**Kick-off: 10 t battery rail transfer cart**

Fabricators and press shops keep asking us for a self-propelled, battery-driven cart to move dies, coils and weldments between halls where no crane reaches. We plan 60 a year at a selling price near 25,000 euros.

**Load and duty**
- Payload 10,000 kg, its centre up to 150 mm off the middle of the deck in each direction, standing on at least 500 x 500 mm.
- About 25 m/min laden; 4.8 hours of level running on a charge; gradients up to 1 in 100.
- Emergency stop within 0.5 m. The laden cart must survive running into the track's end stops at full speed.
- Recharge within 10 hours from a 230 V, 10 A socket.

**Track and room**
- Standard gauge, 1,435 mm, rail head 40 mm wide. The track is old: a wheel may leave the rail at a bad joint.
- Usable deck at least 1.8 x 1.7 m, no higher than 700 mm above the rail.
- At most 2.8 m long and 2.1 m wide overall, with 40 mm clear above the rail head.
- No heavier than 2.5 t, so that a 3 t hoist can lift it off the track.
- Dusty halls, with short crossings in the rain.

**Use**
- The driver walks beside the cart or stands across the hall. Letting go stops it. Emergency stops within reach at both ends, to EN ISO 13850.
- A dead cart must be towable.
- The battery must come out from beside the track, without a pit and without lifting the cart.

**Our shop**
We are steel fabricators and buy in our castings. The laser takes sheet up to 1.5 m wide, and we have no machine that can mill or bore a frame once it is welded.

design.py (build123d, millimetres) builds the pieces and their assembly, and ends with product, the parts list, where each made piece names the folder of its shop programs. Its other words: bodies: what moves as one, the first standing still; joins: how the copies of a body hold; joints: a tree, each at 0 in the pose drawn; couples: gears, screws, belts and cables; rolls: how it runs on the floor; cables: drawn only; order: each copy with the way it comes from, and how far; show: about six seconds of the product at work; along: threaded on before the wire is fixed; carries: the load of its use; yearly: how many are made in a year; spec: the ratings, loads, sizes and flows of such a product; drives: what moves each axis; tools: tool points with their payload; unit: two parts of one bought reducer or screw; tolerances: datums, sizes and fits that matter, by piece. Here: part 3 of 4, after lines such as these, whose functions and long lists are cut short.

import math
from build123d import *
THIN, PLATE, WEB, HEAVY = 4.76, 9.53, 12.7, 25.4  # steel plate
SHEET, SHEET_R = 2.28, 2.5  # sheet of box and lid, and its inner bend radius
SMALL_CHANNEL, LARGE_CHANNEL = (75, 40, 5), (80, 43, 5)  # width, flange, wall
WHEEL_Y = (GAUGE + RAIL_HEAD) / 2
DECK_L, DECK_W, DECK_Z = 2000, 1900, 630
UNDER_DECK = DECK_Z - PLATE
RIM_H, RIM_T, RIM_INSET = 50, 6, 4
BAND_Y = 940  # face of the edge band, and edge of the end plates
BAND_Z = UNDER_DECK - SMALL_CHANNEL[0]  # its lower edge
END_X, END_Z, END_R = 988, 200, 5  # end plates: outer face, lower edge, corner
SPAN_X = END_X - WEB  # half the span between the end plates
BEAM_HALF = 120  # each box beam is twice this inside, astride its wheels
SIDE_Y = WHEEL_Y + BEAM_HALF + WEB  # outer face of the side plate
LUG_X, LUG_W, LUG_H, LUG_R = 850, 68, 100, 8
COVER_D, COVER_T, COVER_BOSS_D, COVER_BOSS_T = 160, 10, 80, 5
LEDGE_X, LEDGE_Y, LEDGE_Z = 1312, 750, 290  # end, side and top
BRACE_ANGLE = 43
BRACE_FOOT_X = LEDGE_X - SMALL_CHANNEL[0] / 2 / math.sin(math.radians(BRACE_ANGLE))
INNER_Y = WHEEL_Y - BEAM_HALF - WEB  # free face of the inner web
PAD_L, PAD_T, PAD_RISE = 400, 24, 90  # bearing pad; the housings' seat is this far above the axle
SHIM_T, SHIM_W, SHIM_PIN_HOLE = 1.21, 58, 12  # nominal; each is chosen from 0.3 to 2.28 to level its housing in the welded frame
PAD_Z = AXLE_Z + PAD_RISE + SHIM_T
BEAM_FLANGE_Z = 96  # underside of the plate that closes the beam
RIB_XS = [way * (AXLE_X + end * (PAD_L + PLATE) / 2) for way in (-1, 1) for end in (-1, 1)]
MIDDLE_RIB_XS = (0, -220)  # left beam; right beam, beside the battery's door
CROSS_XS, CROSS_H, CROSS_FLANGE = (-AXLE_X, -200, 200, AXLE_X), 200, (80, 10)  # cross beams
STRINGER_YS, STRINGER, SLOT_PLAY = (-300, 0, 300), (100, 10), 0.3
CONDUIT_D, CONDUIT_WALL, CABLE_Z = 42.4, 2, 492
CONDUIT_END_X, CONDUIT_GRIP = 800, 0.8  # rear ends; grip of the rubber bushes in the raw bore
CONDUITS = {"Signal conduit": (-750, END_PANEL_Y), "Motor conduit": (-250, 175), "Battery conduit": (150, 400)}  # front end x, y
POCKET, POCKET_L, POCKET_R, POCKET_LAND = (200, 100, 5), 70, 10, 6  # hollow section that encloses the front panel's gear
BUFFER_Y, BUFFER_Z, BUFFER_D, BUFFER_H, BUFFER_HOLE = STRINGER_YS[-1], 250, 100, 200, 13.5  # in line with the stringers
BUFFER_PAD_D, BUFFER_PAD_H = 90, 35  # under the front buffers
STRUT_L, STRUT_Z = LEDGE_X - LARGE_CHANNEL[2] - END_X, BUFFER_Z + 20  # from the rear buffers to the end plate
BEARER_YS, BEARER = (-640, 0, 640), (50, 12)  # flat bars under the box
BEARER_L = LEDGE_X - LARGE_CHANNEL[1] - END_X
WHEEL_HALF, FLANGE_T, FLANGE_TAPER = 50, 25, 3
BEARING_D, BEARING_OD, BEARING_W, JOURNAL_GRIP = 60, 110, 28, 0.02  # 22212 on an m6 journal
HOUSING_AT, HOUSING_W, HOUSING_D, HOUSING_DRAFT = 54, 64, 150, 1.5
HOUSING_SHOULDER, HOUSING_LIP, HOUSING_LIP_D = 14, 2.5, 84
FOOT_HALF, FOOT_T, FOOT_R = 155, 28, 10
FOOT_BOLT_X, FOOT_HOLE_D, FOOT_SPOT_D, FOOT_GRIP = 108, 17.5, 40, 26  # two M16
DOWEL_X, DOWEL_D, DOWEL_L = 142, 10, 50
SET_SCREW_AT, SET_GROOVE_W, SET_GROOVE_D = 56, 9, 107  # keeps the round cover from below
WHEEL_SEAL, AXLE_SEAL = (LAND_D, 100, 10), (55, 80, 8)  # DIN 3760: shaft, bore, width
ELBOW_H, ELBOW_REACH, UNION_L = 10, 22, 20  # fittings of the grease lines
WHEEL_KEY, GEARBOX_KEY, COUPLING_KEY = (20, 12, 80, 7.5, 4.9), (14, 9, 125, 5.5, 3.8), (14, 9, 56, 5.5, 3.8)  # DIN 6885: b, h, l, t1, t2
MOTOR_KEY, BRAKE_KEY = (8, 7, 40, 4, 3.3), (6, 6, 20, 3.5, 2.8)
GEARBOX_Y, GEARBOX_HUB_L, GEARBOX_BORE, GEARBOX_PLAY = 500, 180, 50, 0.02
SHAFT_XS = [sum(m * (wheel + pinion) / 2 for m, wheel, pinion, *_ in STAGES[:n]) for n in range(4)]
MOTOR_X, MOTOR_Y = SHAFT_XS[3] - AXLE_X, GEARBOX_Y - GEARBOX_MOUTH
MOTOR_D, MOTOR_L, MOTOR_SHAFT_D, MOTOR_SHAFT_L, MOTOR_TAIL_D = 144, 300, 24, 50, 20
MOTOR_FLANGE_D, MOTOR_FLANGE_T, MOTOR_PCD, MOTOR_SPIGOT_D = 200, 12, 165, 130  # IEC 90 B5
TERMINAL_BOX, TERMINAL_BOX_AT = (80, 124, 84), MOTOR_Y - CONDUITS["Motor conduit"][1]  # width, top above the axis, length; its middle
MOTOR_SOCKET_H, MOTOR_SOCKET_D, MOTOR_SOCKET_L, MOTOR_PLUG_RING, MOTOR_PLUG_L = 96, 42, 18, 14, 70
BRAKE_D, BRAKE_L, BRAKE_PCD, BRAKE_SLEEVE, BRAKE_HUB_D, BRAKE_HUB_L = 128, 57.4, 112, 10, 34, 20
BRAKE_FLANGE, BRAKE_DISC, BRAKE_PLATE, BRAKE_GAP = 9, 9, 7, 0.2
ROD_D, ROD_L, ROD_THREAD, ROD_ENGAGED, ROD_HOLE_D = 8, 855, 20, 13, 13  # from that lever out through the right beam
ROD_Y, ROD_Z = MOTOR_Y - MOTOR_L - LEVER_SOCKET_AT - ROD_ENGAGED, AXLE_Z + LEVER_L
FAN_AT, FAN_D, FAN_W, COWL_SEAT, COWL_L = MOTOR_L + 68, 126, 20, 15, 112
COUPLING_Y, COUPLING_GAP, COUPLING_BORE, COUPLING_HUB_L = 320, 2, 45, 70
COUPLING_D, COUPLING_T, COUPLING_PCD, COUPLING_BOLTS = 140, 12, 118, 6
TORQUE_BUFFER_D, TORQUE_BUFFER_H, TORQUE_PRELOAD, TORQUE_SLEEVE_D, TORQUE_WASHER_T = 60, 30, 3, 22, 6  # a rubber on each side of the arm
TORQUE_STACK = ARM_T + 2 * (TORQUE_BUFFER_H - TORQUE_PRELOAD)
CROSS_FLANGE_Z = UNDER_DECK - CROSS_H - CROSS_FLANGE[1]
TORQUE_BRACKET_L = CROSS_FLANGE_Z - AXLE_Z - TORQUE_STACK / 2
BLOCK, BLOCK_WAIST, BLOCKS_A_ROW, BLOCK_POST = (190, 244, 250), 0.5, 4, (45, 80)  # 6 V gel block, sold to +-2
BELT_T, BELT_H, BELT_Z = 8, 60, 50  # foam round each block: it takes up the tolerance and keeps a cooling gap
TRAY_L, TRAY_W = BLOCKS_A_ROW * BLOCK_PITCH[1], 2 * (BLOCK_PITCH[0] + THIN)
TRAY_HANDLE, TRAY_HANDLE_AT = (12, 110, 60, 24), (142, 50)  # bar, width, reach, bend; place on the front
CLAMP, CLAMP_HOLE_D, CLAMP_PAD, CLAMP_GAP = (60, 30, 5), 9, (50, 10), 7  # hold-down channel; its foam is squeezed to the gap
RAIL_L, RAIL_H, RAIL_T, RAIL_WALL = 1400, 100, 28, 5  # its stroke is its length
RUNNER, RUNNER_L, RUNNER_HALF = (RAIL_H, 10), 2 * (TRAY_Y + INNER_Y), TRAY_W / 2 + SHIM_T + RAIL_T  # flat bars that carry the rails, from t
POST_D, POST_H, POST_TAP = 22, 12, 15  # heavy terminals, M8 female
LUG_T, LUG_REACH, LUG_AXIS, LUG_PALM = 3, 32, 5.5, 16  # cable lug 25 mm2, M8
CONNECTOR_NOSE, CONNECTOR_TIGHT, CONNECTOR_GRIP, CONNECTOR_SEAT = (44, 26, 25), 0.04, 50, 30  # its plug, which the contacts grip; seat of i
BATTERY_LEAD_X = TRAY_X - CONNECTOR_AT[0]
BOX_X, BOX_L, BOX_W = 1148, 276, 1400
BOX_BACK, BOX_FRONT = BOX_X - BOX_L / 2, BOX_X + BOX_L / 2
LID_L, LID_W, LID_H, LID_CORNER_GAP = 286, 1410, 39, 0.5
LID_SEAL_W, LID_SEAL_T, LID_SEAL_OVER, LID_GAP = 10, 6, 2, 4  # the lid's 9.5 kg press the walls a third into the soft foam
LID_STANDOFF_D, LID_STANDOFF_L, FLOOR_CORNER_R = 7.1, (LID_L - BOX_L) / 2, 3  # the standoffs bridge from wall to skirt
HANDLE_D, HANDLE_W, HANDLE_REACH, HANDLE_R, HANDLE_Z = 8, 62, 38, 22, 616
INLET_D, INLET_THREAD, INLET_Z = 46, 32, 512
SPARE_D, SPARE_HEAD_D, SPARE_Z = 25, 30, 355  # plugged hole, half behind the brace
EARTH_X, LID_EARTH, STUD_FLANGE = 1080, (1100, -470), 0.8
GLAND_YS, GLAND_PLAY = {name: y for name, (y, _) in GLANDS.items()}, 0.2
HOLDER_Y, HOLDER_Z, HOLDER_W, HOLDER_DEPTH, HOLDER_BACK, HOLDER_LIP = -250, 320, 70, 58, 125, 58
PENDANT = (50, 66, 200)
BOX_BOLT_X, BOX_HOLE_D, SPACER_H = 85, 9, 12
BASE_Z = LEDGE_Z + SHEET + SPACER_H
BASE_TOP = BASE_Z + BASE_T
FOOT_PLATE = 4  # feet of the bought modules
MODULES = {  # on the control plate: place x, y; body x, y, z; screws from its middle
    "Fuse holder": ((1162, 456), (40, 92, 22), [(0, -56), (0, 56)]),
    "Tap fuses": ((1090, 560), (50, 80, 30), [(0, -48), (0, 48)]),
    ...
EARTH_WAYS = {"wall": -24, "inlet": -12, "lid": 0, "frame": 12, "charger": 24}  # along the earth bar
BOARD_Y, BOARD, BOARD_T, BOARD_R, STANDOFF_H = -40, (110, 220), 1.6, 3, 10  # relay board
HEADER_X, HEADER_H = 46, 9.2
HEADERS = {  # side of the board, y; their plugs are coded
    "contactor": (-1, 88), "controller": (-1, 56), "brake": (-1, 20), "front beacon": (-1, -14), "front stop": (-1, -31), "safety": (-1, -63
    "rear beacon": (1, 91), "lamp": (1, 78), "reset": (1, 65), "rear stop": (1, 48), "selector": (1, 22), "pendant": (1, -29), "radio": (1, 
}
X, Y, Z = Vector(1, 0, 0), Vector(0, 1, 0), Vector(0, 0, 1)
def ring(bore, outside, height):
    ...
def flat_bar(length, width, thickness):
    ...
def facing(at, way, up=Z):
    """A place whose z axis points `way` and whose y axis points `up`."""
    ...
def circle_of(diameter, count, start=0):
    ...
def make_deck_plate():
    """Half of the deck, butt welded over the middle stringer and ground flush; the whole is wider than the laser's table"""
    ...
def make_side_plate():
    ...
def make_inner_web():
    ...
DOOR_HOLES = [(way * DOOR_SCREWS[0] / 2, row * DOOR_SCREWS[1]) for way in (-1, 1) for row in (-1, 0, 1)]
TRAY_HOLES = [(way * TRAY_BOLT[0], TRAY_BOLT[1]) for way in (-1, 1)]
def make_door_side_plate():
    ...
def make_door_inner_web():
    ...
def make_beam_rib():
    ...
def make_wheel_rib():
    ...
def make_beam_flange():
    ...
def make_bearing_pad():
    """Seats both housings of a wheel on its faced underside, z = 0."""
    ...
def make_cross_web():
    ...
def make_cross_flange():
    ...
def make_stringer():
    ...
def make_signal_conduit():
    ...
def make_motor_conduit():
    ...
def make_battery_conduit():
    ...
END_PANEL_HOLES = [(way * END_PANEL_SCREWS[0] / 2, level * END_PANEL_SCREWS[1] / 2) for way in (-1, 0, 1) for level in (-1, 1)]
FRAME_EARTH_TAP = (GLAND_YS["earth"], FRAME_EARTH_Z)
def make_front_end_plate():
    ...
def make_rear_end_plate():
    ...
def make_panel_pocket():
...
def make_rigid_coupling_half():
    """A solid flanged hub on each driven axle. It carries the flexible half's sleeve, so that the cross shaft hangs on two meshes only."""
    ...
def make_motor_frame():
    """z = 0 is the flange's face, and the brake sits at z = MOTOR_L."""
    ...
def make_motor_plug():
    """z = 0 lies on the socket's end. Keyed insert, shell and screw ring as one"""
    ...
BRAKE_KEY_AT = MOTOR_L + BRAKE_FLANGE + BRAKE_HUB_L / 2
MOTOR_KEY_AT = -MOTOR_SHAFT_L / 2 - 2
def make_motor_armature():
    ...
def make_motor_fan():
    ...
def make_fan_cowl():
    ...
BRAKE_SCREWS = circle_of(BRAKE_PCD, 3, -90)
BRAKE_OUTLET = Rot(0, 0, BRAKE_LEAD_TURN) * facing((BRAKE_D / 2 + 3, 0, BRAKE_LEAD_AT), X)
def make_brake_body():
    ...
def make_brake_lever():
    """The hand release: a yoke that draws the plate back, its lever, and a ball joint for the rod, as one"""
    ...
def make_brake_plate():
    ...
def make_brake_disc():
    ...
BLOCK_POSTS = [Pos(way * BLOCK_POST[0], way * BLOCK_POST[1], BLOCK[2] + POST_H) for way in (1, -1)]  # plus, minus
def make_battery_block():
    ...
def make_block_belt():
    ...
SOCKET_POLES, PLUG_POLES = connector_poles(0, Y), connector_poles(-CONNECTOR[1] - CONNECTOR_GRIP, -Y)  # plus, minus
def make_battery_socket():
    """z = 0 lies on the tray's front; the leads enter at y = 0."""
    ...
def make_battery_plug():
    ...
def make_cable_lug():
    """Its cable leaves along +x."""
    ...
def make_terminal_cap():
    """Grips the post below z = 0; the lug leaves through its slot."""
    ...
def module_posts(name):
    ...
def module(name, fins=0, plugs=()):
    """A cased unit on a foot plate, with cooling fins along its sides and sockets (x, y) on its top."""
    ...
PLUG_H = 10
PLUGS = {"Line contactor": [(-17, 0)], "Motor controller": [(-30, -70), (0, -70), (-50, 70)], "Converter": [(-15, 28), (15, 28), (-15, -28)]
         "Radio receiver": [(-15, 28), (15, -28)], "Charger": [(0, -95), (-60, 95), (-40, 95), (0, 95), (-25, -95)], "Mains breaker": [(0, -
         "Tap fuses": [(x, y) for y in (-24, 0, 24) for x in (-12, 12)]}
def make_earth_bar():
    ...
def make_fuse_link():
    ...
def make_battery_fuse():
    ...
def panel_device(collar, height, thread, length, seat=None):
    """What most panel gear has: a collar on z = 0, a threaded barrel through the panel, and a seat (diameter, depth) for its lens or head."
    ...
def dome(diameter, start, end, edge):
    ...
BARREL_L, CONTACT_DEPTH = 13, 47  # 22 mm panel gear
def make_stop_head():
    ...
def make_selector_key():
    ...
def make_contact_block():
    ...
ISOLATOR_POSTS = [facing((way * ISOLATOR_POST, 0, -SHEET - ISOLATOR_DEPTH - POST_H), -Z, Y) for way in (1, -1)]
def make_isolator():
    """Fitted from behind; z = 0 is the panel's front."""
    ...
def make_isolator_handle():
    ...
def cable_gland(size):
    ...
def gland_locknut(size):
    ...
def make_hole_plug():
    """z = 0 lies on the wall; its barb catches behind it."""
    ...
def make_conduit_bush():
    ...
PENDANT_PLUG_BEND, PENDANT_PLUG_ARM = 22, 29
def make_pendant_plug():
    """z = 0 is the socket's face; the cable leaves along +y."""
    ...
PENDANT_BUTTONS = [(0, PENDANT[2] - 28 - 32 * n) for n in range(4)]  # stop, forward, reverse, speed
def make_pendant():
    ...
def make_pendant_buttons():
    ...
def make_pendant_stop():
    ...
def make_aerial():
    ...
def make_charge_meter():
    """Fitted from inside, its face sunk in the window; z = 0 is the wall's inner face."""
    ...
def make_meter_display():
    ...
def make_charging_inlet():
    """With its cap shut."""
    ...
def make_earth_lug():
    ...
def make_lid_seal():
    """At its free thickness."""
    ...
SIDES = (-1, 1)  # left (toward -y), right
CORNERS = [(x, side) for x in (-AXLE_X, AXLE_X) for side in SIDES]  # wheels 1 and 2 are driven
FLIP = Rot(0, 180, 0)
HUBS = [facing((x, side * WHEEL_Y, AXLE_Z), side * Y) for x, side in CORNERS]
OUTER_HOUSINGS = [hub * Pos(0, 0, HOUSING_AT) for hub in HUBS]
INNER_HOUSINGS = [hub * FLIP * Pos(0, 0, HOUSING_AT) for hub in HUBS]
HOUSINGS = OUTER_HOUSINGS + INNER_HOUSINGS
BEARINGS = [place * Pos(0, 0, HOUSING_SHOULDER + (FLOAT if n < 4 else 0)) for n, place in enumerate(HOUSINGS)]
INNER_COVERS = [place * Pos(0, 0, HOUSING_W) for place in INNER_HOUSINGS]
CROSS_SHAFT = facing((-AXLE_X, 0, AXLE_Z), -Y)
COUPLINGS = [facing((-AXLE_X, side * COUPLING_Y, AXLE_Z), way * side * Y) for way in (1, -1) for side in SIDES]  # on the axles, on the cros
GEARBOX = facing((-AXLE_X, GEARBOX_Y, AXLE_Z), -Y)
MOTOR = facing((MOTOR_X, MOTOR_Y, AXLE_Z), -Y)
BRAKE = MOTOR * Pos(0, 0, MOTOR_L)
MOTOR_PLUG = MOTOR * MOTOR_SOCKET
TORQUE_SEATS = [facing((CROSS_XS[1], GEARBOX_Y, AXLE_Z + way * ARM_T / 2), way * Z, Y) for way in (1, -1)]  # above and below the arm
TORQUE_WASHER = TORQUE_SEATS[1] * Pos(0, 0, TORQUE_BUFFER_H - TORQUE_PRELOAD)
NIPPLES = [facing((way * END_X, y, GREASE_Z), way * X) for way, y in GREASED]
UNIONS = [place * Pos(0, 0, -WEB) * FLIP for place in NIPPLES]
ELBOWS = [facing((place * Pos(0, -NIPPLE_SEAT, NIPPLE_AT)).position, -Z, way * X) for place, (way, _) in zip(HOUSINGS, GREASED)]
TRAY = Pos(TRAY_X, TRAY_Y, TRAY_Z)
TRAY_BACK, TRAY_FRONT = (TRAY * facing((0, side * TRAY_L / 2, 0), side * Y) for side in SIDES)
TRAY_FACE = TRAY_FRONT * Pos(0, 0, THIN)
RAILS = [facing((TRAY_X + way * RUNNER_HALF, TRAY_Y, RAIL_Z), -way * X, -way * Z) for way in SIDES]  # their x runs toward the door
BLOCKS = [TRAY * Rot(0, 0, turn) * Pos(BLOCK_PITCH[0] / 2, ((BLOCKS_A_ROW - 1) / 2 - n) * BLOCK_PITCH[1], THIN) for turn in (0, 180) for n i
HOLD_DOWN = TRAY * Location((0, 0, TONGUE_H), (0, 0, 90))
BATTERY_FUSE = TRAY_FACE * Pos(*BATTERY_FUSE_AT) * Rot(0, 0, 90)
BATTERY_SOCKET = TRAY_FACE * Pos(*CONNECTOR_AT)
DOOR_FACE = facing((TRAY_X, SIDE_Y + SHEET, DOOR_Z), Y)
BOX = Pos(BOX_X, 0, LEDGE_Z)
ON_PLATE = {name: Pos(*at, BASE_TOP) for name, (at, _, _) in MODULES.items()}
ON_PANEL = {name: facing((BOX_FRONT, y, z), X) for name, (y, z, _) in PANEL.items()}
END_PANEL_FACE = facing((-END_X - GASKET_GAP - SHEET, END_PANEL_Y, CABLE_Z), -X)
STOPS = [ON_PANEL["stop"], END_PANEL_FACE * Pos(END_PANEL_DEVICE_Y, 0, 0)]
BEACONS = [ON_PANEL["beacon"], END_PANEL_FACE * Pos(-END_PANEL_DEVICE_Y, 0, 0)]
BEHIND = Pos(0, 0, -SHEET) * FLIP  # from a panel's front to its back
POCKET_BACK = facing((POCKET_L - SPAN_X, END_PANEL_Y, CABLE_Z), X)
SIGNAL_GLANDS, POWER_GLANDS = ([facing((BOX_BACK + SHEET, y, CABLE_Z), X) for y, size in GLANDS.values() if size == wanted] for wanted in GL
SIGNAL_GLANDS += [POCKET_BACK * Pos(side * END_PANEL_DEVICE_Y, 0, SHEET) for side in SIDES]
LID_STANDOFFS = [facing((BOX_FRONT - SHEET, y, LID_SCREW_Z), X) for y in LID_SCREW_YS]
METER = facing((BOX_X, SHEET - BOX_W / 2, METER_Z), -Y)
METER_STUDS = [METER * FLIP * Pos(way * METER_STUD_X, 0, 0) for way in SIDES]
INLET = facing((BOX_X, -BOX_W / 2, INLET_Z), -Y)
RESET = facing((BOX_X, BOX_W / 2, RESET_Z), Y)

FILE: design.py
EARTH_STUDS = [facing((EARTH_X, SHEET - BOX_W / 2, INLET_Z), Y), facing((*LID_EARTH, DECK_Z - SHEET), -Z, Y)]  # wall, lid
EARTH_LUGS = [place * Pos(0, 0, STUD_FLANGE) for place in EARTH_STUDS] + [facing((SPAN_X, *FRAME_EARTH_TAP), -X, -Z)]  # the frame's seat is masked from paint
PENDANT_AT = Pos(BOX_FRONT + HOLDER_DEPTH / 2, HOLDER_Y, HOLDER_Z + SHEET)
BUFFERS = [facing((x, side * BUFFER_Y, BUFFER_Z), way) for x, way in ((-END_X - BUFFER_PAD_H, -X), (LEDGE_X, X)) for side in SIDES]
TOW_EYES = [facing((-END_X, 0, UNDER_DECK - (STRINGER[0] + WEB) / 2), Z, -X), facing((LEDGE_X, 0, LEDGE_Z - WEB), Z, X)]  # front, rear
CONDUIT_BUSHES = [facing((x, y, CABLE_Z), way) for start, y in CONDUITS.values() for x, way in ((start, -X), (CONDUIT_END_X, X))]
CONDUIT_BUSHES += [facing((BATTERY_LEAD_X, INNER_Y + WEB, CABLE_Z), Y)]
BOARD_Z = BASE_TOP + STANDOFF_H


def on_key_seat(shaft, key, diameter, z):
    return shaft * Plane((0, diameter / 2 - key[3], z), x_dir=Z, z_dir=Y).location


def point(place, x=0, y=0, z=0):
    return (place * Pos(x, y, z)).position


# ================================================================ wiring
# 48 V rail: battery, 160 Ah, with a 150 A fuse and a keyed plug on its tray; 25 mm2 through the 100 A fuse, isolator and line contactor to the 150 A controller.
# The controller feeds the motor, 40 A, through the motor's plug; its limit is set to 80 A, which keeps the axle's torque within what gearbox and couplings bear.
# Overload: its I2t model allows 80 A for 20 s and then folds back to 40 A, and it cuts out after 3 s at the limit without speed; the fuses only clear short circuits.
# Overheating: the motor's thermal switch, on two more cores of the brake's cable, lies in the controller's interlock line and stops the cart at 140 C.
# 48 V taps, 4 mm2, from behind the isolator: 5 A to the converter and on to the charge meter; 5 A to the controller's key input. Ahead of it: 30 A to the charger (20 A).
# The controller charges its capacitors from the key input, then closes the line contactor by its own driver, and checks at each start that it has not welded.
# 24 V rail: converter, 5 A, with the battery's minus, to the relay board's 4 A fuse: safety relay, contactor coil 0.5 A, brake 1.25 A.
# Behind a further 1 A fuse on that board: two beacons, lamp, direction contacts, and the selector with pendant and radio receiver, 0.5 A in all.
# Stop chain, two channels: front stop, rear stop and the pendant's stop, then the selector at pendant or the radio's stop relays; the key at off opens both.
# The safety relay watches both channels and feeds the contactor's coil, the brake's coil and the controller's interlock: any stop cuts the drive and applies the brake.
# Reset: the safety relay stays off when a stop is released, until the blue button is pressed and let go; the line contactor's mirror contact is in series with that button.
# Brake: the controller's driver lifts it only once the motor holds, so never on charge or after a trip, and sets it at standstill, after the 1.5 s stopping ramp.
# Commands: the selector feeds the pendant or the radio; their forward and reverse lines work two interlocked relays, whose contacts go to the controller.
# Those contacts are fed from the unswitched 24 V: the controller sees a held or stuck button all through a stop or trip, and starts again only from neutral.
# Speed: a relay gives the controller's 5 V throttle input either the pendant's knob or the radio's two steps, 5 and 25 m/min.
# 230 V, 6 A: inlet, residual-current breaker, charger, in sheathed cable at the box's left end. While it has mains, the charger's contact inhibits the controller.
# Earth: the inlet's wire goes to the bar on the control plate, and from there one each to the charger, the box's stud, the lid's stud and the frame's bolt.
HEAVY_D, LIGHT_D, OUTDOOR_D, GREASE_LINE_D = 11, 5, 7, 6
BEND = 3.6  # bend radius, in diameters


def cable(d, colour, *corners):
    """Straight runs from corner to corner, with rounded bends."""
    corners = [Vector(corner) for corner in corners]
    ways = [(b - a).normalized() for a, b in zip(corners, corners[1:])]
    through = [(corners[0], ways[0])]
    for corner, before, after in zip(corners[1:], ways, ways[1:]):
        lead = BEND * d * math.tan(math.radians(before.get_angle(after)) / 2)
        through += [(corner - before * lead, before), (corner + after * lead, after)]
    through.append((corners[-1], ways[-1]))
    return {"d": d, "finish": f"{colour} rubber", "through": [["frame", list(at), list(way)] for at, way in through]}


def lug_on(post, toward):
    """A cable lug on a terminal, turned toward a point."""
    aim = (post.inverse() * Pos(toward)).position
    return post * Rot(0, 0, math.degrees(math.atan2(aim.Y, aim.X)))


def lug_along(post, way):
    return lug_on(post, post.position + way)


def tail(lug, beyond=0):
    return point(lug, LUG_REACH + beyond, 0, LUG_AXIS)


def in_conduit(name, gland, dy, dz=0):
    """Corners from a conduit's rear end over to the cable's gland."""
    return [(CONDUIT_END_X + 40, CONDUITS[name][1] + dy, CABLE_Z + dz), (SPAN_X - 30, GLAND_YS[gland], CABLE_Z)]


def level(at, z):
    return Vector(Vector(at).X, Vector(at).Y, z)


def drop_from_gland(gland, lug):
    """Corners from a gland down to a lug inside the box."""
    return [level(tail(lug, 45), CABLE_Z), tail(lug, 45), tail(lug)]


def from_battery(pole, dy):
    """Corners from the battery's plug round a loop of slack in the beam, and through its inner web to the conduit."""
    start, x, loop = point(BATTERY_SOCKET * pole), BATTERY_LEAD_X + dy, WHEEL_Y + 50
    return [start, start - 42 * Z, (start.X, loop, start.Z - 42), (x, loop, CABLE_Z), (x, CONDUITS["Battery conduit"][1] + dy, CABLE_Z)]


def from_motor(dy, dz):
    """Corners from the motor's plug round a loop of slack, up to the conduit."""
    start = point(MOTOR_PLUG, z=MOTOR_PLUG_L) + Vector(0, dy, -dz)
    turn = start - (50 + dz) * X
    return [start, turn, level(turn, CABLE_Z + dz)]


BLOCK_PLUS, BLOCK_MINUS = ([block * post for block in BLOCKS] for post in BLOCK_POSTS)
FUSE_IN, FUSE_OUT = (ON_PLATE["Fuse holder"] * post for post in module_posts("Fuse holder"))
CONTACTOR_IN, CONTACTOR_OUT = (ON_PLATE["Line contactor"] * post for post in module_posts("Line contactor"))
B_PLUS, B_MINUS, *M_POSTS = (ON_PLATE["Motor controller"] * post for post in module_posts("Motor controller"))
ISOLATOR_IN, ISOLATOR_OUT = (lug_along(ON_PANEL["isolator"] * post, -Z) for post in ISOLATOR_POSTS)
LINK_LUGS = [(lug_on(minus, plus.position), lug_on(plus, minus.position)) for minus, plus in zip(BLOCK_MINUS, BLOCK_PLUS[1:])]
ROW_LINK = LINK_LUGS[BLOCKS_A_ROW - 1] = lug_along(BLOCK_MINUS[BLOCKS_A_ROW - 1], -Y), lug_along(BLOCK_PLUS[BLOCKS_A_ROW], -Y)  # it passes round the hold-down's end
MAIN_LUGS = [lug_along(BLOCK_PLUS[0], Y), lug_along(BLOCK_MINUS[-1], Y)]
BATTERY_FUSE_OUT, BATTERY_FUSE_IN = (lug_along(BATTERY_FUSE * post, Z) for post in module_posts("Fuse holder"))
SOCKET_PLUS, SOCKET_MINUS = (point(BATTERY_SOCKET * pole) for pole in SOCKET_POLES)
FUSE_LUGS = [lug_along(FUSE_IN, -X), lug_on(FUSE_OUT, tail(ISOLATOR_IN))]
CONTACTOR_LUGS = [lug_along(CONTACTOR_IN, Y), lug_along(CONTACTOR_OUT, -Y)]
CONTROLLER_LUGS = [lug_along(B_PLUS, Y), lug_along(B_MINUS, Y), *[lug_along(post, -X) for post in M_POSTS]]
OUTSIDE_LUGS = [*[lug for pair in LINK_LUGS for lug in pair], *MAIN_LUGS, BATTERY_FUSE_OUT, BATTERY_FUSE_IN]
LUGS = [*OUTSIDE_LUGS, *FUSE_LUGS, *CONTACTOR_LUGS, *CONTROLLER_LUGS, ISOLATOR_IN, ISOLATOR_OUT]


def header(name):
    side, y = HEADERS[name]
    return Vector(BOX_X + side * HEADER_X, BOARD_Y + y, BOARD_Z + BOARD_T + HEADER_H)


def plug(name, n=0):
    return point(ON_PLATE[name], *PLUGS[name][n], MODULES[name][1][2] + PLUG_H)


def over(start, end, z, colour="grey", d=LIGHT_D):
    """A cable that rises from one terminal, runs level at z and drops onto another."""
    return cable(d, colour, start, level(start, z), level(end, z), end)


def down(start, end, colour):
    """A heavy cable that leaves a lug level and drops onto a terminal."""
    return cable(HEAVY_D, colour, start, level(end, start.Z), end)


def to_panel(start, device, depth, lift=0):
    """A light cable from a terminal up to the back of a device in the box's wall."""
    behind = point(device, z=-depth - 30)
    return cable(LIGHT_D, "grey", start, level(start, behind.Z + lift), behind, point(device, z=-depth))


def from_front(device, depth, name, dy):
    """From the end panel out of its pocket, and through the signal conduit to the relay board."""
    start, y = CONDUITS["Signal conduit"]
    return cable(OUTDOOR_D, "grey", point(device, z=-depth), point(device, z=-POCKET_L - 70), (start - 30, y + dy, CABLE_Z), *in_conduit("Signal conduit", name, dy),
                 (BOX_BACK + 90 - dy, GLAND_YS[name], CABLE_Z), level(header(name), CABLE_Z + dy), header(name))


def earth_wire(way, *corners, d=LIGHT_D):
    """Ends in its way of the earth bar, from above."""
    end = point(ON_PLATE["Earth bar"], 0, EARTH_WAYS[way], MODULES["Earth bar"][1][2])
    return cable(d, "green", *corners, end + 60 * Z, end)


def grease_line(elbow, union):
    """Under the beam's last rib, and up to the end plate."""
    start, end = point(elbow, 0, ELBOW_REACH, ELBOW_H), point(union, z=UNION_L)
    return cable(GREASE_LINE_D, "black", start, point(elbow, 0, PAD_L / 2 + 30, ELBOW_H), point(union, z=UNION_L + 50), end)


def bolt_head(post):
    """Where a light wire joins a heavy terminal; its ring terminal lies under this head"""
    return point(post, z=LUG_T + FLANGE_HEADS[8][1])


def tap(source, socket, colour, lane, z, side):
    """A light wire along the box, in a lane of its own, to one side of a module's socket."""
    start, end = (at + side * LIGHT_D / 2 * X for at in (source, socket))
    return cable(LIGHT_D, colour, start, level(start, z), (lane, start.Y - 70, z), (lane, end.Y + 70, z), level(end, z), end)


def pendant_lead(d=6, radius=24, pitch=6.5, turns=19):
    """The pendant's 3 m lead, hanging coiled between its plug and its holder."""
    start, end = point(ON_PANEL["socket"], 0, PENDANT_PLUG_ARM, 4 + PENDANT_PLUG_BEND), point(PENDANT_AT, z=PENDANT[2] + 20)
    centre = Vector(BOX_FRONT + radius + 14, start.Y - 2 * radius, start.Z + 40)
    through = [(start, Z)]
    for quarter in range(4 * turns + 1):
        cos, sin = math.cos(quarter * math.pi / 2), math.sin(quarter * math.pi / 2)
        through.append((centre + Vector(radius * cos, -radius * sin, pitch * quarter / 4), Vector(-sin, -cos, pitch / (2 * math.pi * radius)).normalized()))
    through += [(end + Vector(0, radius, radius), -Y), (end, -Z)]
    return {"d": d, "finish": "black rubber", "through": [["frame", list(at), list(way)] for at, way in through]}


WALL_EARTH, LID_EARTH_LEAD, FRAME_EARTH = (point(lug, 0, -20, 2.5) for lug in EARTH_LUGS)
LID_SLACK = [LID_EARTH_LEAD + Vector(0, -out, -drop) for out, drop in ((0, 0), (30, 0), (30, 180), (75, 180), (75, 30), (125, 30))]  # lets the lid be laid on the deck
CABLES = [
    *[cable(HEAVY_D, "black", tail(a), tail(b)) for a, b in LINK_LUGS if a is not ROW_LINK[0]],
    cable(HEAVY_D, "black", tail(ROW_LINK[0]), *[tail(lug, 90) for lug in ROW_LINK], tail(ROW_LINK[1])),
    down(tail(MAIN_LUGS[0]), tail(BATTERY_FUSE_IN), "red"),
    over(tail(BATTERY_FUSE_OUT), SOCKET_PLUS, SOCKET_PLUS.Z + 42, "red", HEAVY_D),

    down(tail(MAIN_LUGS[1]), SOCKET_MINUS, "black"),
    cable(HEAVY_D, "red", *from_battery(PLUG_POLES[0], 6), *in_conduit("Battery conduit", "battery plus", 6), *drop_from_gland("battery plus", FUSE_LUGS[0])),
    cable(HEAVY_D, "black", *from_battery(PLUG_POLES[1], -6), *in_conduit("Battery conduit", "battery minus", -6),
          (B_MINUS.position.X, GLAND_YS["battery minus"], CABLE_Z), (B_MINUS.position.X, GLAND_YS["battery minus"], tail(CONTROLLER_LUGS[1]).Z), tail(CONTROLLER_LUGS[1])),
    cable(HEAVY_D, "red", tail(FUSE_LUGS[1]), level(tail(ISOLATOR_IN), tail(FUSE_LUGS[1]).Z), tail(ISOLATOR_IN)),
    cable(HEAVY_D, "red", tail(ISOLATOR_OUT), level(tail(ISOLATOR_OUT), tail(CONTACTOR_LUGS[0]).Z), tail(CONTACTOR_LUGS[0])),
    cable(HEAVY_D, "red", tail(CONTACTOR_LUGS[1]), tail(CONTROLLER_LUGS[0])),
    *[cable(HEAVY_D, "orange", *from_motor(dy, -4), *in_conduit("Motor conduit", gland, dy, -4), *drop_from_gland(gland, CONTROLLER_LUGS[2 + n]))
      for n, (gland, dy) in enumerate((("motor 1", 6), ("motor 2", -6)))],
    cable(OUTDOOR_D, "grey", *from_motor(0, 10), *in_conduit("Motor conduit", "brake", 0, 10),
          (BOX_BACK + 65, GLAND_YS["brake"], CABLE_Z), level(header("brake"), CABLE_Z - 25), header("brake")),
    cable(LIGHT_D, "grey", point(BRAKE * BRAKE_OUTLET), point(BRAKE * BRAKE_OUTLET, z=40),
          *[point(MOTOR, -20, MOTOR_SOCKET_H, TERMINAL_BOX_AT + TERMINAL_BOX[2] / 2 + beyond) for beyond in (50, 0)]),
    from_front(STOPS[1], CONTACT_DEPTH, "front stop", -6),
    from_front(BEACONS[1], 30, "front beacon", 6),
    over(plug("Line contactor"), header("contactor"), 530),
    over(plug("Motor controller"), header("controller"), 510),
    over(plug("Converter", 1), header("supply"), 400),
    over(plug("Safety relay"), header("safety"), 460),
    over(plug("Radio receiver"), header("radio"), 410),
    to_panel(header("rear beacon"), BEACONS[0], 30),
    to_panel(header("rear stop"), STOPS[0], CONTACT_DEPTH, 20),
    to_panel(header("selector"), ON_PANEL["selector"], CONTACT_DEPTH, 55),
    to_panel(header("reset"), RESET, CONTACT_DEPTH, 5),
    to_panel(header("lamp"), ON_PANEL["lamp"], 42, -60),
    to_panel(header("pendant"), ON_PANEL["socket"], 15),
    to_panel(plug("Radio receiver", 1), ON_PANEL["aerial"], 14),
    to_panel(plug("Converter", 2), METER, 25),
    cable(OUTDOOR_D, "black", point(INLET, 5, 0, -35), point(INLET, 5, 0, -65), plug("Mains breaker") + 50 * Z, plug("Mains breaker")),
    over(plug("Mains breaker", 1), plug("Charger"), 440, "black", OUTDOOR_D),
    over(plug("Charger", 3), plug("Motor controller", 1), 440),
    over(bolt_head(CONTACTOR_IN), plug("Tap fuses", 1), 430, "red"),
    tap(plug("Tap fuses"), plug("Converter"), "red", 1060, 560, 1),
    tap(bolt_head(B_MINUS), plug("Converter"), "black", 1070, 550, -1),
    over(bolt_head(CONTACTOR_IN), plug("Tap fuses", 3), 440, "red"),
    tap(plug("Tap fuses", 2), plug("Motor controller", 2), "red", 1080, 575, 0),
    over(bolt_head(FUSE_OUT), plug("Tap fuses", 5), 400, "red"),
    tap(plug("Tap fuses", 4), plug("Charger", 1), "red", 1040, 590, 0),
    tap(bolt_head(B_MINUS), plug("Charger", 2), "black", 1050, 600, 1),
    earth_wire("inlet", point(INLET, -10, 0, -35), point(INLET, -10, 0, -73)),
    earth_wire("wall", WALL_EARTH, WALL_EARTH - 30 * Z),
    earth_wire("lid", *LID_SLACK),
    earth_wire("frame", FRAME_EARTH, FRAME_EARTH + Vector(-6, 0, 30), *[(SPAN_X - 45, GLAND_YS["earth"], z) for z in (CABLE_Z - 45, CABLE_Z)],
               *[(BOX_BACK + 65, GLAND_YS["earth"], z) for z in (CABLE_Z, CABLE_Z - 62)], (BOX_BACK + 65, MODULES["Earth bar"][0][1] + 15, CABLE_Z - 62), d=OUTDOOR_D),
    earth_wire("charger", plug("Charger", 4), plug("Charger", 4) + 30 * Z, point(ON_PLATE["Earth bar"], 0, EARTH_WAYS["charger"], 125)),
    pendant_lead(),
    *[grease_line(elbow, union) for elbow, union in zip(ELBOWS, UNIONS)],
]

if __name__ == "__main__":
    deck_plate, beam_rib, wheel_rib, bearing_pad = make_deck_plate(), make_beam_rib(), make_wheel_rib(), make_bearing_pad()
    cross_web, lifting_lug, box_bearer, housing_shim = make_cross_web(), make_lifting_lug(), make_box_bearer(), make_housing_shim()
    wheel, driven_axle, idle_axle, spacer_sleeve = make_wheel(), make_driven_axle(), make_idle_axle(), make_spacer_sleeve()
    outer_housing, inner_housing, round_cover = make_outer_housing(), make_inner_housing(), make_round_cover()
    outer_ring, inner_ring, coupling_half, battery_block = make_bearing_outer_ring(), make_bearing_inner_ring(), make_coupling_half(), make_battery_block()
    housing_stud, housing_nut, m6_bolt, m8_bolt, terminal_bolt = make_housing_stud(), make_housing_nut(), flange_bolt(6, 12), flange_bolt(8, 30), flange_bolt(8, 16)
    rail_screw, coupling_screw, coupling_nut, module_screw = make_rail_screw(), cap_screw(8, 35), nut(8, nylon=True), cap_screw(4, 10)
    cable_lug, terminal_cap, below = make_cable_lug(), make_terminal_cap(), -Y

    assembly = Compound(children=[
        *[Location((0, 0, UNDER_DECK), (0, 0, turn)) * deck_plate for turn in (180, 0)],  # Deck plate
        facing((0, WEB - SIDE_Y, 0), -Y) * make_side_plate(),  # Side plate-1
        facing((0, SIDE_Y, 0), -Y) * make_door_side_plate(),  # Door side plate-1
        facing((0, -INNER_Y, 0), -Y) * make_inner_web(),  # Inner web-1
        facing((0, INNER_Y + WEB, 0), -Y) * make_door_inner_web(),  # Door inner web-1
        *[facing((x - PLATE / 2, side * WHEEL_Y, 0), X) * beam_rib for side, middle in zip(SIDES, MIDDLE_RIB_XS) for x in (middle, *RIB_XS)],  # Beam rib
        *[facing((x - PLATE / 2, side * WHEEL_Y, 0), X) * wheel_rib for x, side in CORNERS],  # Wheel rib
        *[Pos(0, side * WHEEL_Y, BEAM_FLANGE_Z) * make_beam_flange() for side in SIDES],  # Beam flange
        *[Pos(x, side * WHEEL_Y, PAD_Z) * bearing_pad for x, side in CORNERS],  # Bearing pad
        *[facing((x - WEB / 2, 0, 0), X) * cross_web for x in CROSS_XS],  # Cross web
        *[Location((x, 0, CROSS_FLANGE_Z), (0, 0, 90)) * make_cross_flange() for x in CROSS_XS],  # Cross flange
        *[facing((0, y - STRINGER[1] / 2, UNDER_DECK - STRINGER[0] / 2), Y) * make_stringer() for y in STRINGER_YS],  # Stringer
        facing((*CONDUITS["Signal conduit"], CABLE_Z), X) * make_signal_conduit(),  # Signal conduit-1
        facing((*CONDUITS["Motor conduit"], CABLE_Z), X) * make_motor_conduit(),  # Motor conduit-1
        facing((*CONDUITS["Battery conduit"], CABLE_Z), X) * make_battery_conduit(),  # Battery conduit-1
        facing((-END_X, 0, 0), X) * make_front_end_plate(),  # Front end plate-1
        facing((SPAN_X, 0, 0), X) * make_rear_end_plate(),  # Rear end plate-1
        *[facing((0, side * BAND_Y, (BAND_Z + UNDER_DECK) / 2), -side * Y) * make_edge_band() for side in SIDES],  # Edge band
        *[facing((way * LUG_X - side * WEB / 2, side * SIDE_Y, BAND_Z), side * X) * lifting_lug for way in SIDES for side in SIDES],  # Lifting lug
        *[facing((0, side * (DECK_W / 2 - RIM_INSET), DECK_Z + RIM_H / 2), -side * Y) * make_side_rim() for side in SIDES],  # Side rim
        *[facing((way * (DECK_L / 2 - RIM_INSET), 0, DECK_Z + RIM_H / 2), -way * X) * make_end_rim() for way in SIDES],  # End rim
        *[facing((END_X, side * LEDGE_Y, LEDGE_Z - LARGE_CHANNEL[0] / 2), -side * Y, side * Z) * make_ledge_arm() for side in SIDES],  # Ledge arm
        facing((LEDGE_X, 0, LEDGE_Z - LARGE_CHANNEL[0] / 2), -X) * make_ledge_beam(),  # Ledge beam-1
        facing((BRACE_FOOT_X, -LEDGE_Y, LEDGE_Z), Y) * Rot(0, 0, BRACE_ANGLE) * make_left_brace(),  # Left brace-1
        facing((BRACE_FOOT_X, LEDGE_Y, LEDGE_Z), -Y) * Rot(0, 0, 180 - BRACE_ANGLE) * make_right_brace(),  # Right brace-1
        *[Pos(END_X + BEARER_L / 2, y, LEDGE_Z - BEARER[1]) * box_bearer for y in BEARER_YS],  # Box bearer
        *[place * Pos(0, 0, -RUNNER[1]) * make_tray_runner() for place in RAILS],  # Tray runner
        Pos(CROSS_XS[1], GEARBOX_Y, CROSS_FLANGE_Z - TORQUE_BRACKET_L) * make_torque_bracket(),  # Torque bracket-1
        POCKET_BACK * Pos(0, 0, -POCKET_L) * make_panel_pocket(),  # Panel pocket-1
        POCKET_BACK * make_pocket_back(),  # Pocket back-1
        *[place * FLIP * make_buffer_pad() for place in BUFFERS[:2]],  # Buffer pad
        *[facing((way * SPAN_X, side * BUFFER_Y - way * PLATE / 2, 0), way * Y) * make_buffer_gusset() for way in SIDES for side in SIDES],  # Buffer gusset
        *[Location((END_X, side * BUFFER_Y, STRUT_Z), (180, 0, 0)) * make_buffer_strut() for side in SIDES],  # Buffer strut
        *[place * make_tow_eye() for place in TOW_EYES],  # Tow eye

        *[hub * wheel for hub in HUBS],  # Wheel
        *[hub * driven_axle for hub in HUBS[:2]],  # Driven axle
        *[hub * idle_axle for hub in HUBS[2:]],  # Idle axle
        *[on_key_seat(hub, *IDLE_KEYS[0]) * parallel_key(WHEEL_KEY) for hub in HUBS],  # Wheel key
        *[hub * Pos(0, 0, WHEEL_HALF) * spacer_sleeve for hub in HUBS],  # Spacer sleeve
        *[place * outer_housing for place in OUTER_HOUSINGS],  # Outer housing
        *[place * inner_housing for place in INNER_HOUSINGS],  # Inner housing
        *[place * Pos(0, 0, HOUSING_LIP + WHEEL_SEAL[2]) * FLIP * shaft_seal(*WHEEL_SEAL) for place in HOUSINGS],  # Wheel seal
        *[place * outer_ring for place in BEARINGS],  # Bearing outer ring
        *[place * inner_ring for place in BEARINGS],  # Bearing inner ring
        *[place * Pos(0, 0, BEARING_W + 0.05) * circlip(BEARING_D, 5.8, 7.4) for place in BEARINGS],  # Bearing circlip
        *[place * make_grease_elbow() for place in ELBOWS],  # Grease elbow
        *[place * make_grease_union() for place in UNIONS],  # Grease union
        *[place * make_grease_nipple() for place in NIPPLES],  # Grease nipple
        *[place * facing((0, PAD_RISE, HOUSING_W / 2), Y) * housing_shim for place in HOUSINGS],  # Housing shim
        *[place * facing((way * FOOT_BOLT_X, PAD_RISE + SHIM_T, HOUSING_W / 2), Y) * housing_stud for place in HOUSINGS for way in SIDES],  # Housing stud
        *[place * facing((way * FOOT_BOLT_X, PAD_RISE - FOOT_GRIP, HOUSING_W / 2), below) * housing_nut for place in HOUSINGS for way in SIDES],  # Housing nut
        *[place * facing((way * DOWEL_X, PAD_RISE - FOOT_T, HOUSING_W / 2), Y) * make_housing_dowel() for place in HOUSINGS for way in SIDES],  # Housing dowel
        *[hub * Pos(0, 0, BEAM_HALF + WEB) * round_cover for hub in HUBS],  # Round cover
        *[place * facing((0, -SET_GROOVE_D / 2 - 20, SET_SCREW_AT), below) * make_cover_set_screw() for place in OUTER_HOUSINGS],  # Cover set screw
        *[place * make_through_cover() for place in INNER_COVERS[:2]],  # Through cover
        *[place * make_blind_cover() for place in INNER_COVERS[2:]],  # Blind cover
        *[place * Pos(0, 0, AXLE_SEAL_AT + AXLE_SEAL[2]) * FLIP * shaft_seal(*AXLE_SEAL) for place in INNER_COVERS[:2]],  # Axle seal
        *[place * Pos(x, y, COVER_T) * m8_bolt for place in INNER_COVERS for x, y in COVER_SCREWS],  # Cover bolt

        CROSS_SHAFT * make_cross_shaft(),  # Cross shaft-1
        *[place * make_rigid_coupling_half() for place in COUPLINGS[:2]],  # Rigid coupling half
        *[place * coupling_half for place in COUPLINGS[2:]],  # Coupling half
        *[on_key_seat(place, COUPLING_KEY, COUPLING_BORE, COUPLING_GAP + COUPLING_HUB_L / 2) * parallel_key(COUPLING_KEY) for place in COUPLINGS],  # Coupling key
        *[place * Pos(x, y, COUPLING_T) * coupling_screw for place in COUPLINGS[2:] for x, y in circle_of(COUPLING_PCD, COUPLING_BOLTS)],  # Coupling screw
        *[place * Pos(x, y, COUPLING_T) * coupling_nut for place in COUPLINGS[:2] for x, y in circle_of(COUPLING_PCD, COUPLING_BOLTS)],  # Coupling nut
        GEARBOX * make_gearbox_case(),  # Gearbox case-1
        GEARBOX * make_gearbox_output(),  # Gearbox output-1
        GEARBOX * Pos(SHAFT_XS[1], 0, 0) * lay_shaft(0),  # Gearbox third shaft-1
        GEARBOX * Pos(SHAFT_XS[2], 0, 0) * lay_shaft(1),  # Gearbox second shaft-1
        GEARBOX * Pos(SHAFT_XS[3], 0, 0) * make_gearbox_input(),  # Gearbox input-1
        on_key_seat(HUBS[1], *DRIVEN_KEYS[1]) * parallel_key(GEARBOX_KEY),  # Gearbox key-1
        HUBS[1] * Pos(0, 0, GEARBOX_GROOVE[1] + 0.1) * circlip(GEARBOX_BORE, 5.1, 6.9),  # Gearbox circlip-1
        MOTOR * make_motor_frame(),  # Motor frame-1
        MOTOR * make_motor_armature(),  # Motor armature-1
        MOTOR * Pos(0, 0, FAN_AT) * make_motor_fan(),  # Motor fan-1
        MOTOR * Pos(0, 0, MOTOR_L - COWL_SEAT) * make_fan_cowl(),  # Fan cowl-1
        on_key_seat(MOTOR, MOTOR_KEY, MOTOR_SHAFT_D, MOTOR_KEY_AT) * parallel_key(MOTOR_KEY),  # Motor key-1
        *[MOTOR * Pos(x, y, MOTOR_FLANGE_T) * cap_screw(10, 25) for x, y in circle_of(MOTOR_PCD, 4, 45)],  # Motor screw
        BRAKE * make_brake_body(),  # Brake body-1
        BRAKE * Pos(0, 0, BRAKE_FLANGE) * make_brake_disc(),  # Brake disc-1
        BRAKE * Pos(0, 0, BRAKE_FLANGE + BRAKE_DISC) * make_brake_plate(),  # Brake plate-1
        on_key_seat(MOTOR, BRAKE_KEY, MOTOR_TAIL_D, BRAKE_KEY_AT) * parallel_key(BRAKE_KEY),  # Brake key-1
        *[BRAKE * Pos(x, y, BRAKE_L) * cap_screw(6, 70) for x, y in BRAKE_SCREWS],  # Brake screw
        BRAKE * make_brake_lever(),  # Brake lever-1
        facing((MOTOR_X, ROD_Y, ROD_Z), Y) * make_release_rod(),  # Release rod-1
        facing((MOTOR_X, ROD_Y + ROD_L - ROD_ENGAGED, ROD_Z), Y) * make_release_knob(),  # Release knob-1
        MOTOR_PLUG * make_motor_plug(),  # Motor plug-1
        *[place * make_torque_buffer() for place in TORQUE_SEATS],  # Torque buffer
        TORQUE_WASHER * FLIP * ring(16.5, TORQUE_SLEEVE_D, TORQUE_STACK),  # Torque sleeve-1
        TORQUE_WASHER * ring(17, TORQUE_BUFFER_D, TORQUE_WASHER_T),  # Torque washer-1
        TORQUE_WASHER * Pos(0, 0, TORQUE_WASHER_T) * make_torque_bolt(),  # Torque bolt-1

        *[place * make_fixed_rail() for place in RAILS],  # Fixed rail
        *[place * make_moving_rail() for place in RAILS],  # Moving rail
        *[place * Pos(0, 0, RAIL_T) * make_rail_shim() for place in RAILS],  # Rail shim
        *[place * Pos(x, y, RAIL_WALL) * rail_screw for place in RAILS for x, y in RAIL_HOLES],  # Rail screw, nylon patch
        *[place * Pos(x, y, RAIL_T + SHIM_T + THIN) * rail_screw for place in RAILS for x, y in TRAY_RAIL_HOLES],  # Tray screw, nylon patch
        TRAY * make_battery_tray(),  # Battery tray-1
        TRAY_BACK * make_tray_back(),  # Tray back-1
        TRAY_FRONT * make_tray_front(),  # Tray front-1
        *[TRAY_FACE * facing((way * TRAY_HANDLE_AT[0], TRAY_HANDLE_AT[1], 0), Y) * make_tray_handle() for way in SIDES],  # Tray handle
        *[TRAY_FACE * Pos(x, y, 0) * flange_bolt(12, 25) for x, y in TRAY_HOLES],  # Tray bolt
        *[place * battery_block for place in BLOCKS],  # Battery block
        *[place * make_block_belt() for place in BLOCKS],  # Block belt
        HOLD_DOWN * make_battery_clamp(),  # Battery clamp-1
        HOLD_DOWN * FLIP * flat_bar(TRAY_L - 4 * BELT_T, *CLAMP_PAD),  # Clamp pad-1
        *[HOLD_DOWN * Pos(x, y, CLAMP[2]) * terminal_bolt for x, y in CLAMP_HOLES],  # Clamp bolt
        *[place * cable_lug for place in LUGS],  # Cable lug
        *[place * Pos(0, 0, LUG_T) * terminal_bolt for place in LUGS],  # Terminal bolt
        *[place * terminal_cap for place in OUTSIDE_LUGS],  # Terminal cap
        BATTERY_FUSE * make_battery_fuse(),  # Battery fuse-1
        *[TRAY_FACE * Pos(x, y, FOOT_PLATE) * module_screw for x, y in BATTERY_FUSE_TAPS],  # Fuse screw, nylon patch
        BATTERY_SOCKET * make_battery_socket(),  # Battery socket-1
        *[TRAY_FACE * Pos(x, y, CONNECTOR_SEAT) * cap_screw(6, 35) for x, y in CONNECTOR_TAPS],  # Socket screw, nylon patch
        BATTERY_SOCKET * make_battery_plug(),  # Battery plug-1
        DOOR_FACE * Pos(0, 0, -SHEET) * make_battery_door(),  # Battery door-1
        *[DOOR_FACE * Pos(x, y, 0) * m6_bolt for x, y in DOOR_HOLES],  # Door bolt
        *[place * make_conduit_bush() for place in CONDUIT_BUSHES],  # Conduit bush

        BOX * make_box_wall(),  # Box wall-1
        BOX * make_box_floor(),  # Box floor-1
        Pos(BOX_X, 0, DECK_Z) * FLIP * make_box_lid(),  # Box lid-1
        *[facing((BOX_X, side * LID_W / 2, HANDLE_Z), Z, side * Y) * make_lid_handle() for side in SIDES],  # Lid handle
        Pos(BOX_X, 0, DECK_Z - SHEET - LID_SEAL_T) * make_lid_seal(),  # Lid seal-1
        *[place * ring(5, LID_STANDOFF_D, LID_STANDOFF_L) for place in LID_STANDOFFS],  # Lid standoff
        *[place * Pos(0, 0, LID_STANDOFF_L + SHEET) * cap_screw(5, 8) for place in LID_STANDOFFS],  # Lid screw, nylon patch
        Pos(BOX_FRONT + HOLDER_DEPTH / 2, HOLDER_Y, HOLDER_Z) * make_pendant_holder(),  # Pendant holder-1
        *[facing((BOX_FRONT, HOLDER_Y + side * HOLDER_W / 2 + (side + 1) * SHEET / 2, HOLDER_Z), -Y) * make_pendant_cheek() for side in SIDES],  # Pendant cheek
        facing((BOX_X, -BOX_W / 2, SPARE_Z), -Y) * make_hole_plug(),  # Hole plug-1
        *[BOX * Pos(x, y, SHEET) * ring(8.4, 20, SPACER_H) for x, y in BOX_BOLTS],  # Plate spacer
        Pos(BOX_X, 0, BASE_Z) * make_control_plate(),  # Control plate-1
        *[Pos(BOX_X + x, y, BASE_TOP) * m8_bolt for x, y in BOX_BOLTS],  # Box bolt
        ON_PLATE["Fuse holder"] * module("Fuse holder"),  # Fuse holder-1
        ON_PLATE["Fuse holder"] * Pos(0, 0, MODULES["Fuse holder"][1][2]) * make_fuse_link(),  # Main fuse-1
        ON_PLATE["Tap fuses"] * module("Tap fuses", plugs=PLUGS["Tap fuses"]),  # Tap fuses-1
        ON_PLATE["Line contactor"] * module("Line contactor", plugs=PLUGS["Line contactor"]),  # Line contactor-1

        ON_PLATE["Motor controller"] * module("Motor controller", 11, PLUGS["Motor controller"]),  # Motor controller-1
        ON_PLATE["Converter"] * module("Converter", plugs=PLUGS["Converter"]),  # Converter-1
        ON_PLATE["Safety relay"] * module("Safety relay", plugs=PLUGS["Safety relay"]),  # Safety relay-1
        ON_PLATE["Radio receiver"] * module("Radio receiver", plugs=PLUGS["Radio receiver"]),  # Radio receiver-1
        ON_PLATE["Charger"] * module("Charger", 15, PLUGS["Charger"]),  # Charger-1
        ON_PLATE["Mains breaker"] * module("Mains breaker", plugs=PLUGS["Mains breaker"]),  # Mains breaker-1
        ON_PLATE["Earth bar"] * make_earth_bar(),  # Earth bar-1
        *[Pos(BOX_X + x, y, BASE_TOP + FOOT_PLATE) * module_screw for x, y in MODULE_SCREWS],  # Module screw, nylon patch
        *[Pos(BOX_X + x, y, BASE_TOP) * make_board_standoff() for x, y in STANDOFFS],  # Board standoff
        Pos(BOX_X, BOARD_Y, BOARD_Z) * make_relay_board(),  # Relay board-1
        *[Pos(BOX_X + x, y, BOARD_Z + BOARD_T) * cap_screw(3, 6) for x, y in STANDOFFS],  # Board screw
        *[place * cable_gland(20) for place in SIGNAL_GLANDS],  # Cable gland
        *[place * BEHIND * gland_locknut(20) for place in SIGNAL_GLANDS],  # Gland locknut
        *[place * cable_gland(25) for place in POWER_GLANDS],  # Power gland
        *[place * BEHIND * gland_locknut(25) for place in POWER_GLANDS],  # Power gland locknut
        *[place * panel_device(29.5, 11, 22, BARREL_L, (18.1, 10)) for place in STOPS],  # Emergency stop button
        *[place * make_stop_head() for place in STOPS],  # Emergency stop head
        *[place * make_contact_block() for place in STOPS],  # Emergency stop contacts
        *[place * panel_device(80, 18, 22, 30, (74, 10)) for place in BEACONS],  # Beacon base
        *[place * dome(74, 8, 62, 22) for place in BEACONS],  # Beacon lens
        ON_PANEL["selector"] * panel_device(30, 9, 22, BARREL_L, (19.1, 7)),  # Key selector-1
        ON_PANEL["selector"] * make_selector_key(),  # Selector key-1
        ON_PANEL["selector"] * make_contact_block(),  # Selector contacts-1
        RESET * panel_device(29.5, 11, 22, BARREL_L, (22.6, 8)),  # Reset button-1
        RESET * dome(22.5, 3, 11, 1),  # Reset cap-1
        RESET * make_contact_block(),  # Reset contacts-1
        ON_PANEL["lamp"] * panel_device(29, 7, 22, 42, (24, 6)),  # Power lamp-1
        ON_PANEL["lamp"] * dome(24, 1, 12, 3.6),  # Power lamp lens-1
        ON_PANEL["isolator"] * make_isolator(),  # Isolator-1
        ON_PANEL["isolator"] * make_isolator_handle(),  # Isolator handle-1
        *[place * nut(22, 27, 5) for place in [device * BEHIND for device in (*STOPS, *BEACONS, ON_PANEL["selector"], ON_PANEL["lamp"])] + [ON_PANEL["isolator"], RESET * BEHIND]],  # Panel nut
        ON_PANEL["socket"] * panel_device(20, 4, 16, 15, (12, 9)),  # Pendant socket-1
        ON_PANEL["socket"] * BEHIND * nut(16, 19, 2.8),  # Socket nut-1
        ON_PANEL["socket"] * Pos(0, 0, 4) * make_pendant_plug(),  # Pendant plug-1
        PENDANT_AT * make_pendant(),  # Pendant-1
        PENDANT_AT * make_pendant_buttons(),  # Pendant buttons-1
        PENDANT_AT * facing((PENDANT[0] / 2 + 1, *PENDANT_BUTTONS[0]), X) * make_pendant_stop(),  # Pendant stop-1
        ON_PANEL["aerial"] * make_aerial(),  # Aerial-1
        ON_PANEL["aerial"] * BEHIND * nut(12, 15, 2.8),  # Aerial nut-1
        METER * make_charge_meter(),  # Charge meter-1
        METER * make_meter_display(),  # Meter display-1
        *[place * weld_stud(4, 10, 5.5) for place in METER_STUDS],  # Meter stud
        *[place * Pos(0, 0, 3) * nut(4, nylon=True) for place in METER_STUDS],  # Meter nut
        INLET * make_charging_inlet(),  # Charging inlet-1
        INLET * BEHIND * nut(INLET_THREAD, 36, 4),  # Inlet nut-1
        *[place * weld_stud(6, 12, 14) for place in EARTH_STUDS],  # Earth stud
        *[place * make_earth_lug() for place in EARTH_LUGS],  # Earth lug
        *[place * Pos(0, 0, 1) * nut(6, nylon=True) for place in EARTH_LUGS[:2]],  # Earth nut
        EARTH_LUGS[2] * Pos(0, 0, 1) * m6_bolt,  # Earth bolt-1
        END_PANEL_FACE * Pos(0, 0, -SHEET) * make_end_panel(),  # End panel-1
        END_PANEL_FACE * BEHIND * make_panel_gasket(),  # Panel gasket-1
        *[END_PANEL_FACE * Pos(x, y, 0) * m6_bolt for x, y in END_PANEL_HOLES],  # End panel bolt
        *[place * make_buffer_plate() for place in BUFFERS],  # Buffer plate
        *[place * make_buffer_rubber() for place in BUFFERS],  # Buffer rubber
        *[place * Pos(0, 0, -LARGE_CHANNEL[2]) * FLIP * nut(12, nylon=True) for place in BUFFERS[2:]],  # Buffer nut
    ])


# ================================================================ product
YELLOW, GREY = "#f5dc00 paint", "#5a6066 paint"


def made(name, material="mild steel S235", finish=YELLOW):
    return {name: {"folder": name.lower().replace(" ", "_"), "material": material, "finish": finish}}


def bought(name, material, finish, grams, *threads, **more):
    return {"bought": name, "material": material, "finish": finish, "grams": grams, **({"threads": list(threads)} if threads else {}), **more}


def thread(male, d, pitch, start, end, place=Location()):
    return {"male": male, "d": d, "pitch": pitch, "from": list(point(place, z=start)), "to": list(point(place, z=end))}


def post_threads(places):
    return [thread(False, 8, 1.25, 0, -POST_TAP, place) for place in places]


def bought_flange_bolt(d, length, grams):
    pitch = THREADS[d][0]
    return bought(f"serrated hex flange bolt M{d} x {length}, class 8.8, zinc plated, DIN 6921", "steel, class 8.8", "zinc steel", grams, thread(True, d, pitch, -2 * pitch, -length))


def bought_key(key, grams):
    return bought("parallel key DIN6885 A {} x {} x {}, steel C45".format(*key), "steel C45", "bright steel", grams)


def bought_lock_nut(d, flats, height, grams):
    return bought(f"hex lock nut M{d}x1.5, {flats} across flats, {height} high", "brass, nickel plated", "nickel", grams, thread(False, d, 1.5, 0, height))


def copies(name, *numbers):
    return [f"{name}-{n}" for n in numbers]


def first(name, count):
    return copies(name, *range(1, count + 1))


def put(names, way=None, travel=None):
    step = {"put": [names] if isinstance(names, str) else names}
    return step if way is None else {**step, "from": list(way), "travel": travel}


def group(name, steps):
    return {"group": name, "steps": steps}


def join(how, names, *others):
    return [[name, other, how] for name in ([names] if isinstance(names, str) else names) for other in others]


BEARING = "spherical roller bearing 22212, 60 x 110 x 28, 159 kN"
GEARBOX_UNIT = "shaft-mounted helical gearbox, three stages, ratio 56.7, 1100 N m, bore 50, IEC 90 B5 input, torque arm 400"
MOTOR_UNIT = "permanent-magnet brushed DC traction motor 48 V 1.6 kW 1500 rpm, class F, with a 140 C thermal switch, suppression capacitors and a socket for armature, brake and switch"
BRAKE_UNIT = "spring-applied motor brake 16 N m, coil 24 V 30 W, bore 20, with self-returning hand release"
BUFFER_UNIT = "cellular polyurethane crane buffer 100 x 200, 2000 J and at most 63 kN at 100 mm, M12 stud"
RAIL_UNIT = f"heavy three-member telescopic ball slide {RAIL_H} x {RAIL_T} x {RAIL_L}, full extension, 500 kg a pair when drawn out, buffered end stops, inner member tapped M8"
FUSE_UNIT = "bolt-down fuse 100 A 80 V DC in its holder"
STOP_UNIT = "emergency stop switch 22 mm, mushroom head, twist release, 2 NC, 10 A"
SELECTOR_UNIT = "key selector switch 22 mm, pendant - off - radio, 4 NO, 10 A"
RESET_UNIT = "industrial push button 22 mm, momentary, flush, blue, 1 NO, 10 A"
LAMP_UNIT = "signal lamp 22 mm, LED, 24 V AC/DC, green, screw terminals"
BEACON_UNIT = "LED flashing beacon with sounder 24 V 3 W, IP65, M22 stem"
ISOLATOR_UNIT = "battery isolator switch 48 V 200 A, M22 neck"
PENDANT_UNIT = "pendant control station 24 V: twist-release emergency stop with 2 NC, forward, reverse, speed knob, IP65"
METER_UNIT = "battery charge meter 48 V, LED bar, rear mount"
BARREL = thread(True, 22, 1.5, -0.5, -BARREL_L)

FRAME_PIECES = ["Deck plate", "Side plate", "Door side plate", "Inner web", "Door inner web", "Beam rib", "Wheel rib", "Beam flange", "Bearing pad", "Cross web", "Cross flange",
                "Stringer", *CONDUITS, "Front end plate", "Rear end plate", "Edge band", "Lifting lug", "Side rim", "End rim", "Ledge arm", "Ledge beam", "Left brace", "Right brace",
                "Box bearer", "Tray runner", "Torque bracket", "Panel pocket", "Buffer pad", "Buffer gusset", "Buffer strut", "Tow eye"]
PIECES = {
    **{name: made(name)[name] for name in [*FRAME_PIECES, "Round cover", "Lid handle"]},
    **{name: made(name, "steel DC01")[name] for name in ("Box wall", "Box floor", "Box lid", "Pendant holder", "Pendant cheek", "End panel", "Pocket back", "Battery door")},
    **{name: made(name, finish=GREY)[name] for name in ("Through cover", "Blind cover", "Battery tray", "Tray back", "Tray front", "Tray handle", "Battery clamp")},
    **{name: made(name, "steel C45", "steel")[name] for name in ("Driven axle", "Idle axle", "Cross shaft", "Spacer sleeve")},
    **{name: made(name, "stainless steel 304", "stainless steel")[name] for name in ("Housing shim", "Rail shim")}, **made("Panel gasket", "rubber EPDM", "black rubber"),
    "Release rod": {**made("Release rod", finish="zinc steel")["Release rod"],
                    "threads": [thread(True, ROD_D, 1.25, 0, ROD_THREAD), thread(True, ROD_D, 1.25, ROD_L - ROD_THREAD, ROD_L)]},
    **made("Wheel", "alloy steel 42CrMo4", "steel"),
    **made("Outer housing", "ductile iron", GREY), **made("Inner housing", "ductile iron", GREY),
    **made("Control plate", "galvanised steel DX51D", "zinc steel"),
    **made("Relay board", "FR4", "green plastic"),

    "Bearing outer ring": bought(BEARING, "bearing steel 100Cr6", "bright steel", 420),
    "Bearing inner ring": bought(BEARING, "bearing steel 100Cr6", "bright steel", 730),
    "Bearing circlip": bought("shaft circlip DIN 471 60 x 2, groove 57 x 2.15", "spring steel", "blackened spring steel", 13.3, flexible=True),
    "Gearbox circlip": bought("shaft circlip DIN 471 50 x 2, groove 47 x 2.15", "spring steel", "blackened spring steel", 9.8, flexible=True),
    "Wheel seal": bought("rotary shaft seal 80 x 100 x 10, type A, nbr", "rubber NBR", "black rubber", 62),
    "Axle seal": bought("rotary shaft seal 55 x 80 x 8, type A, nbr", "rubber NBR", "black rubber", 45),
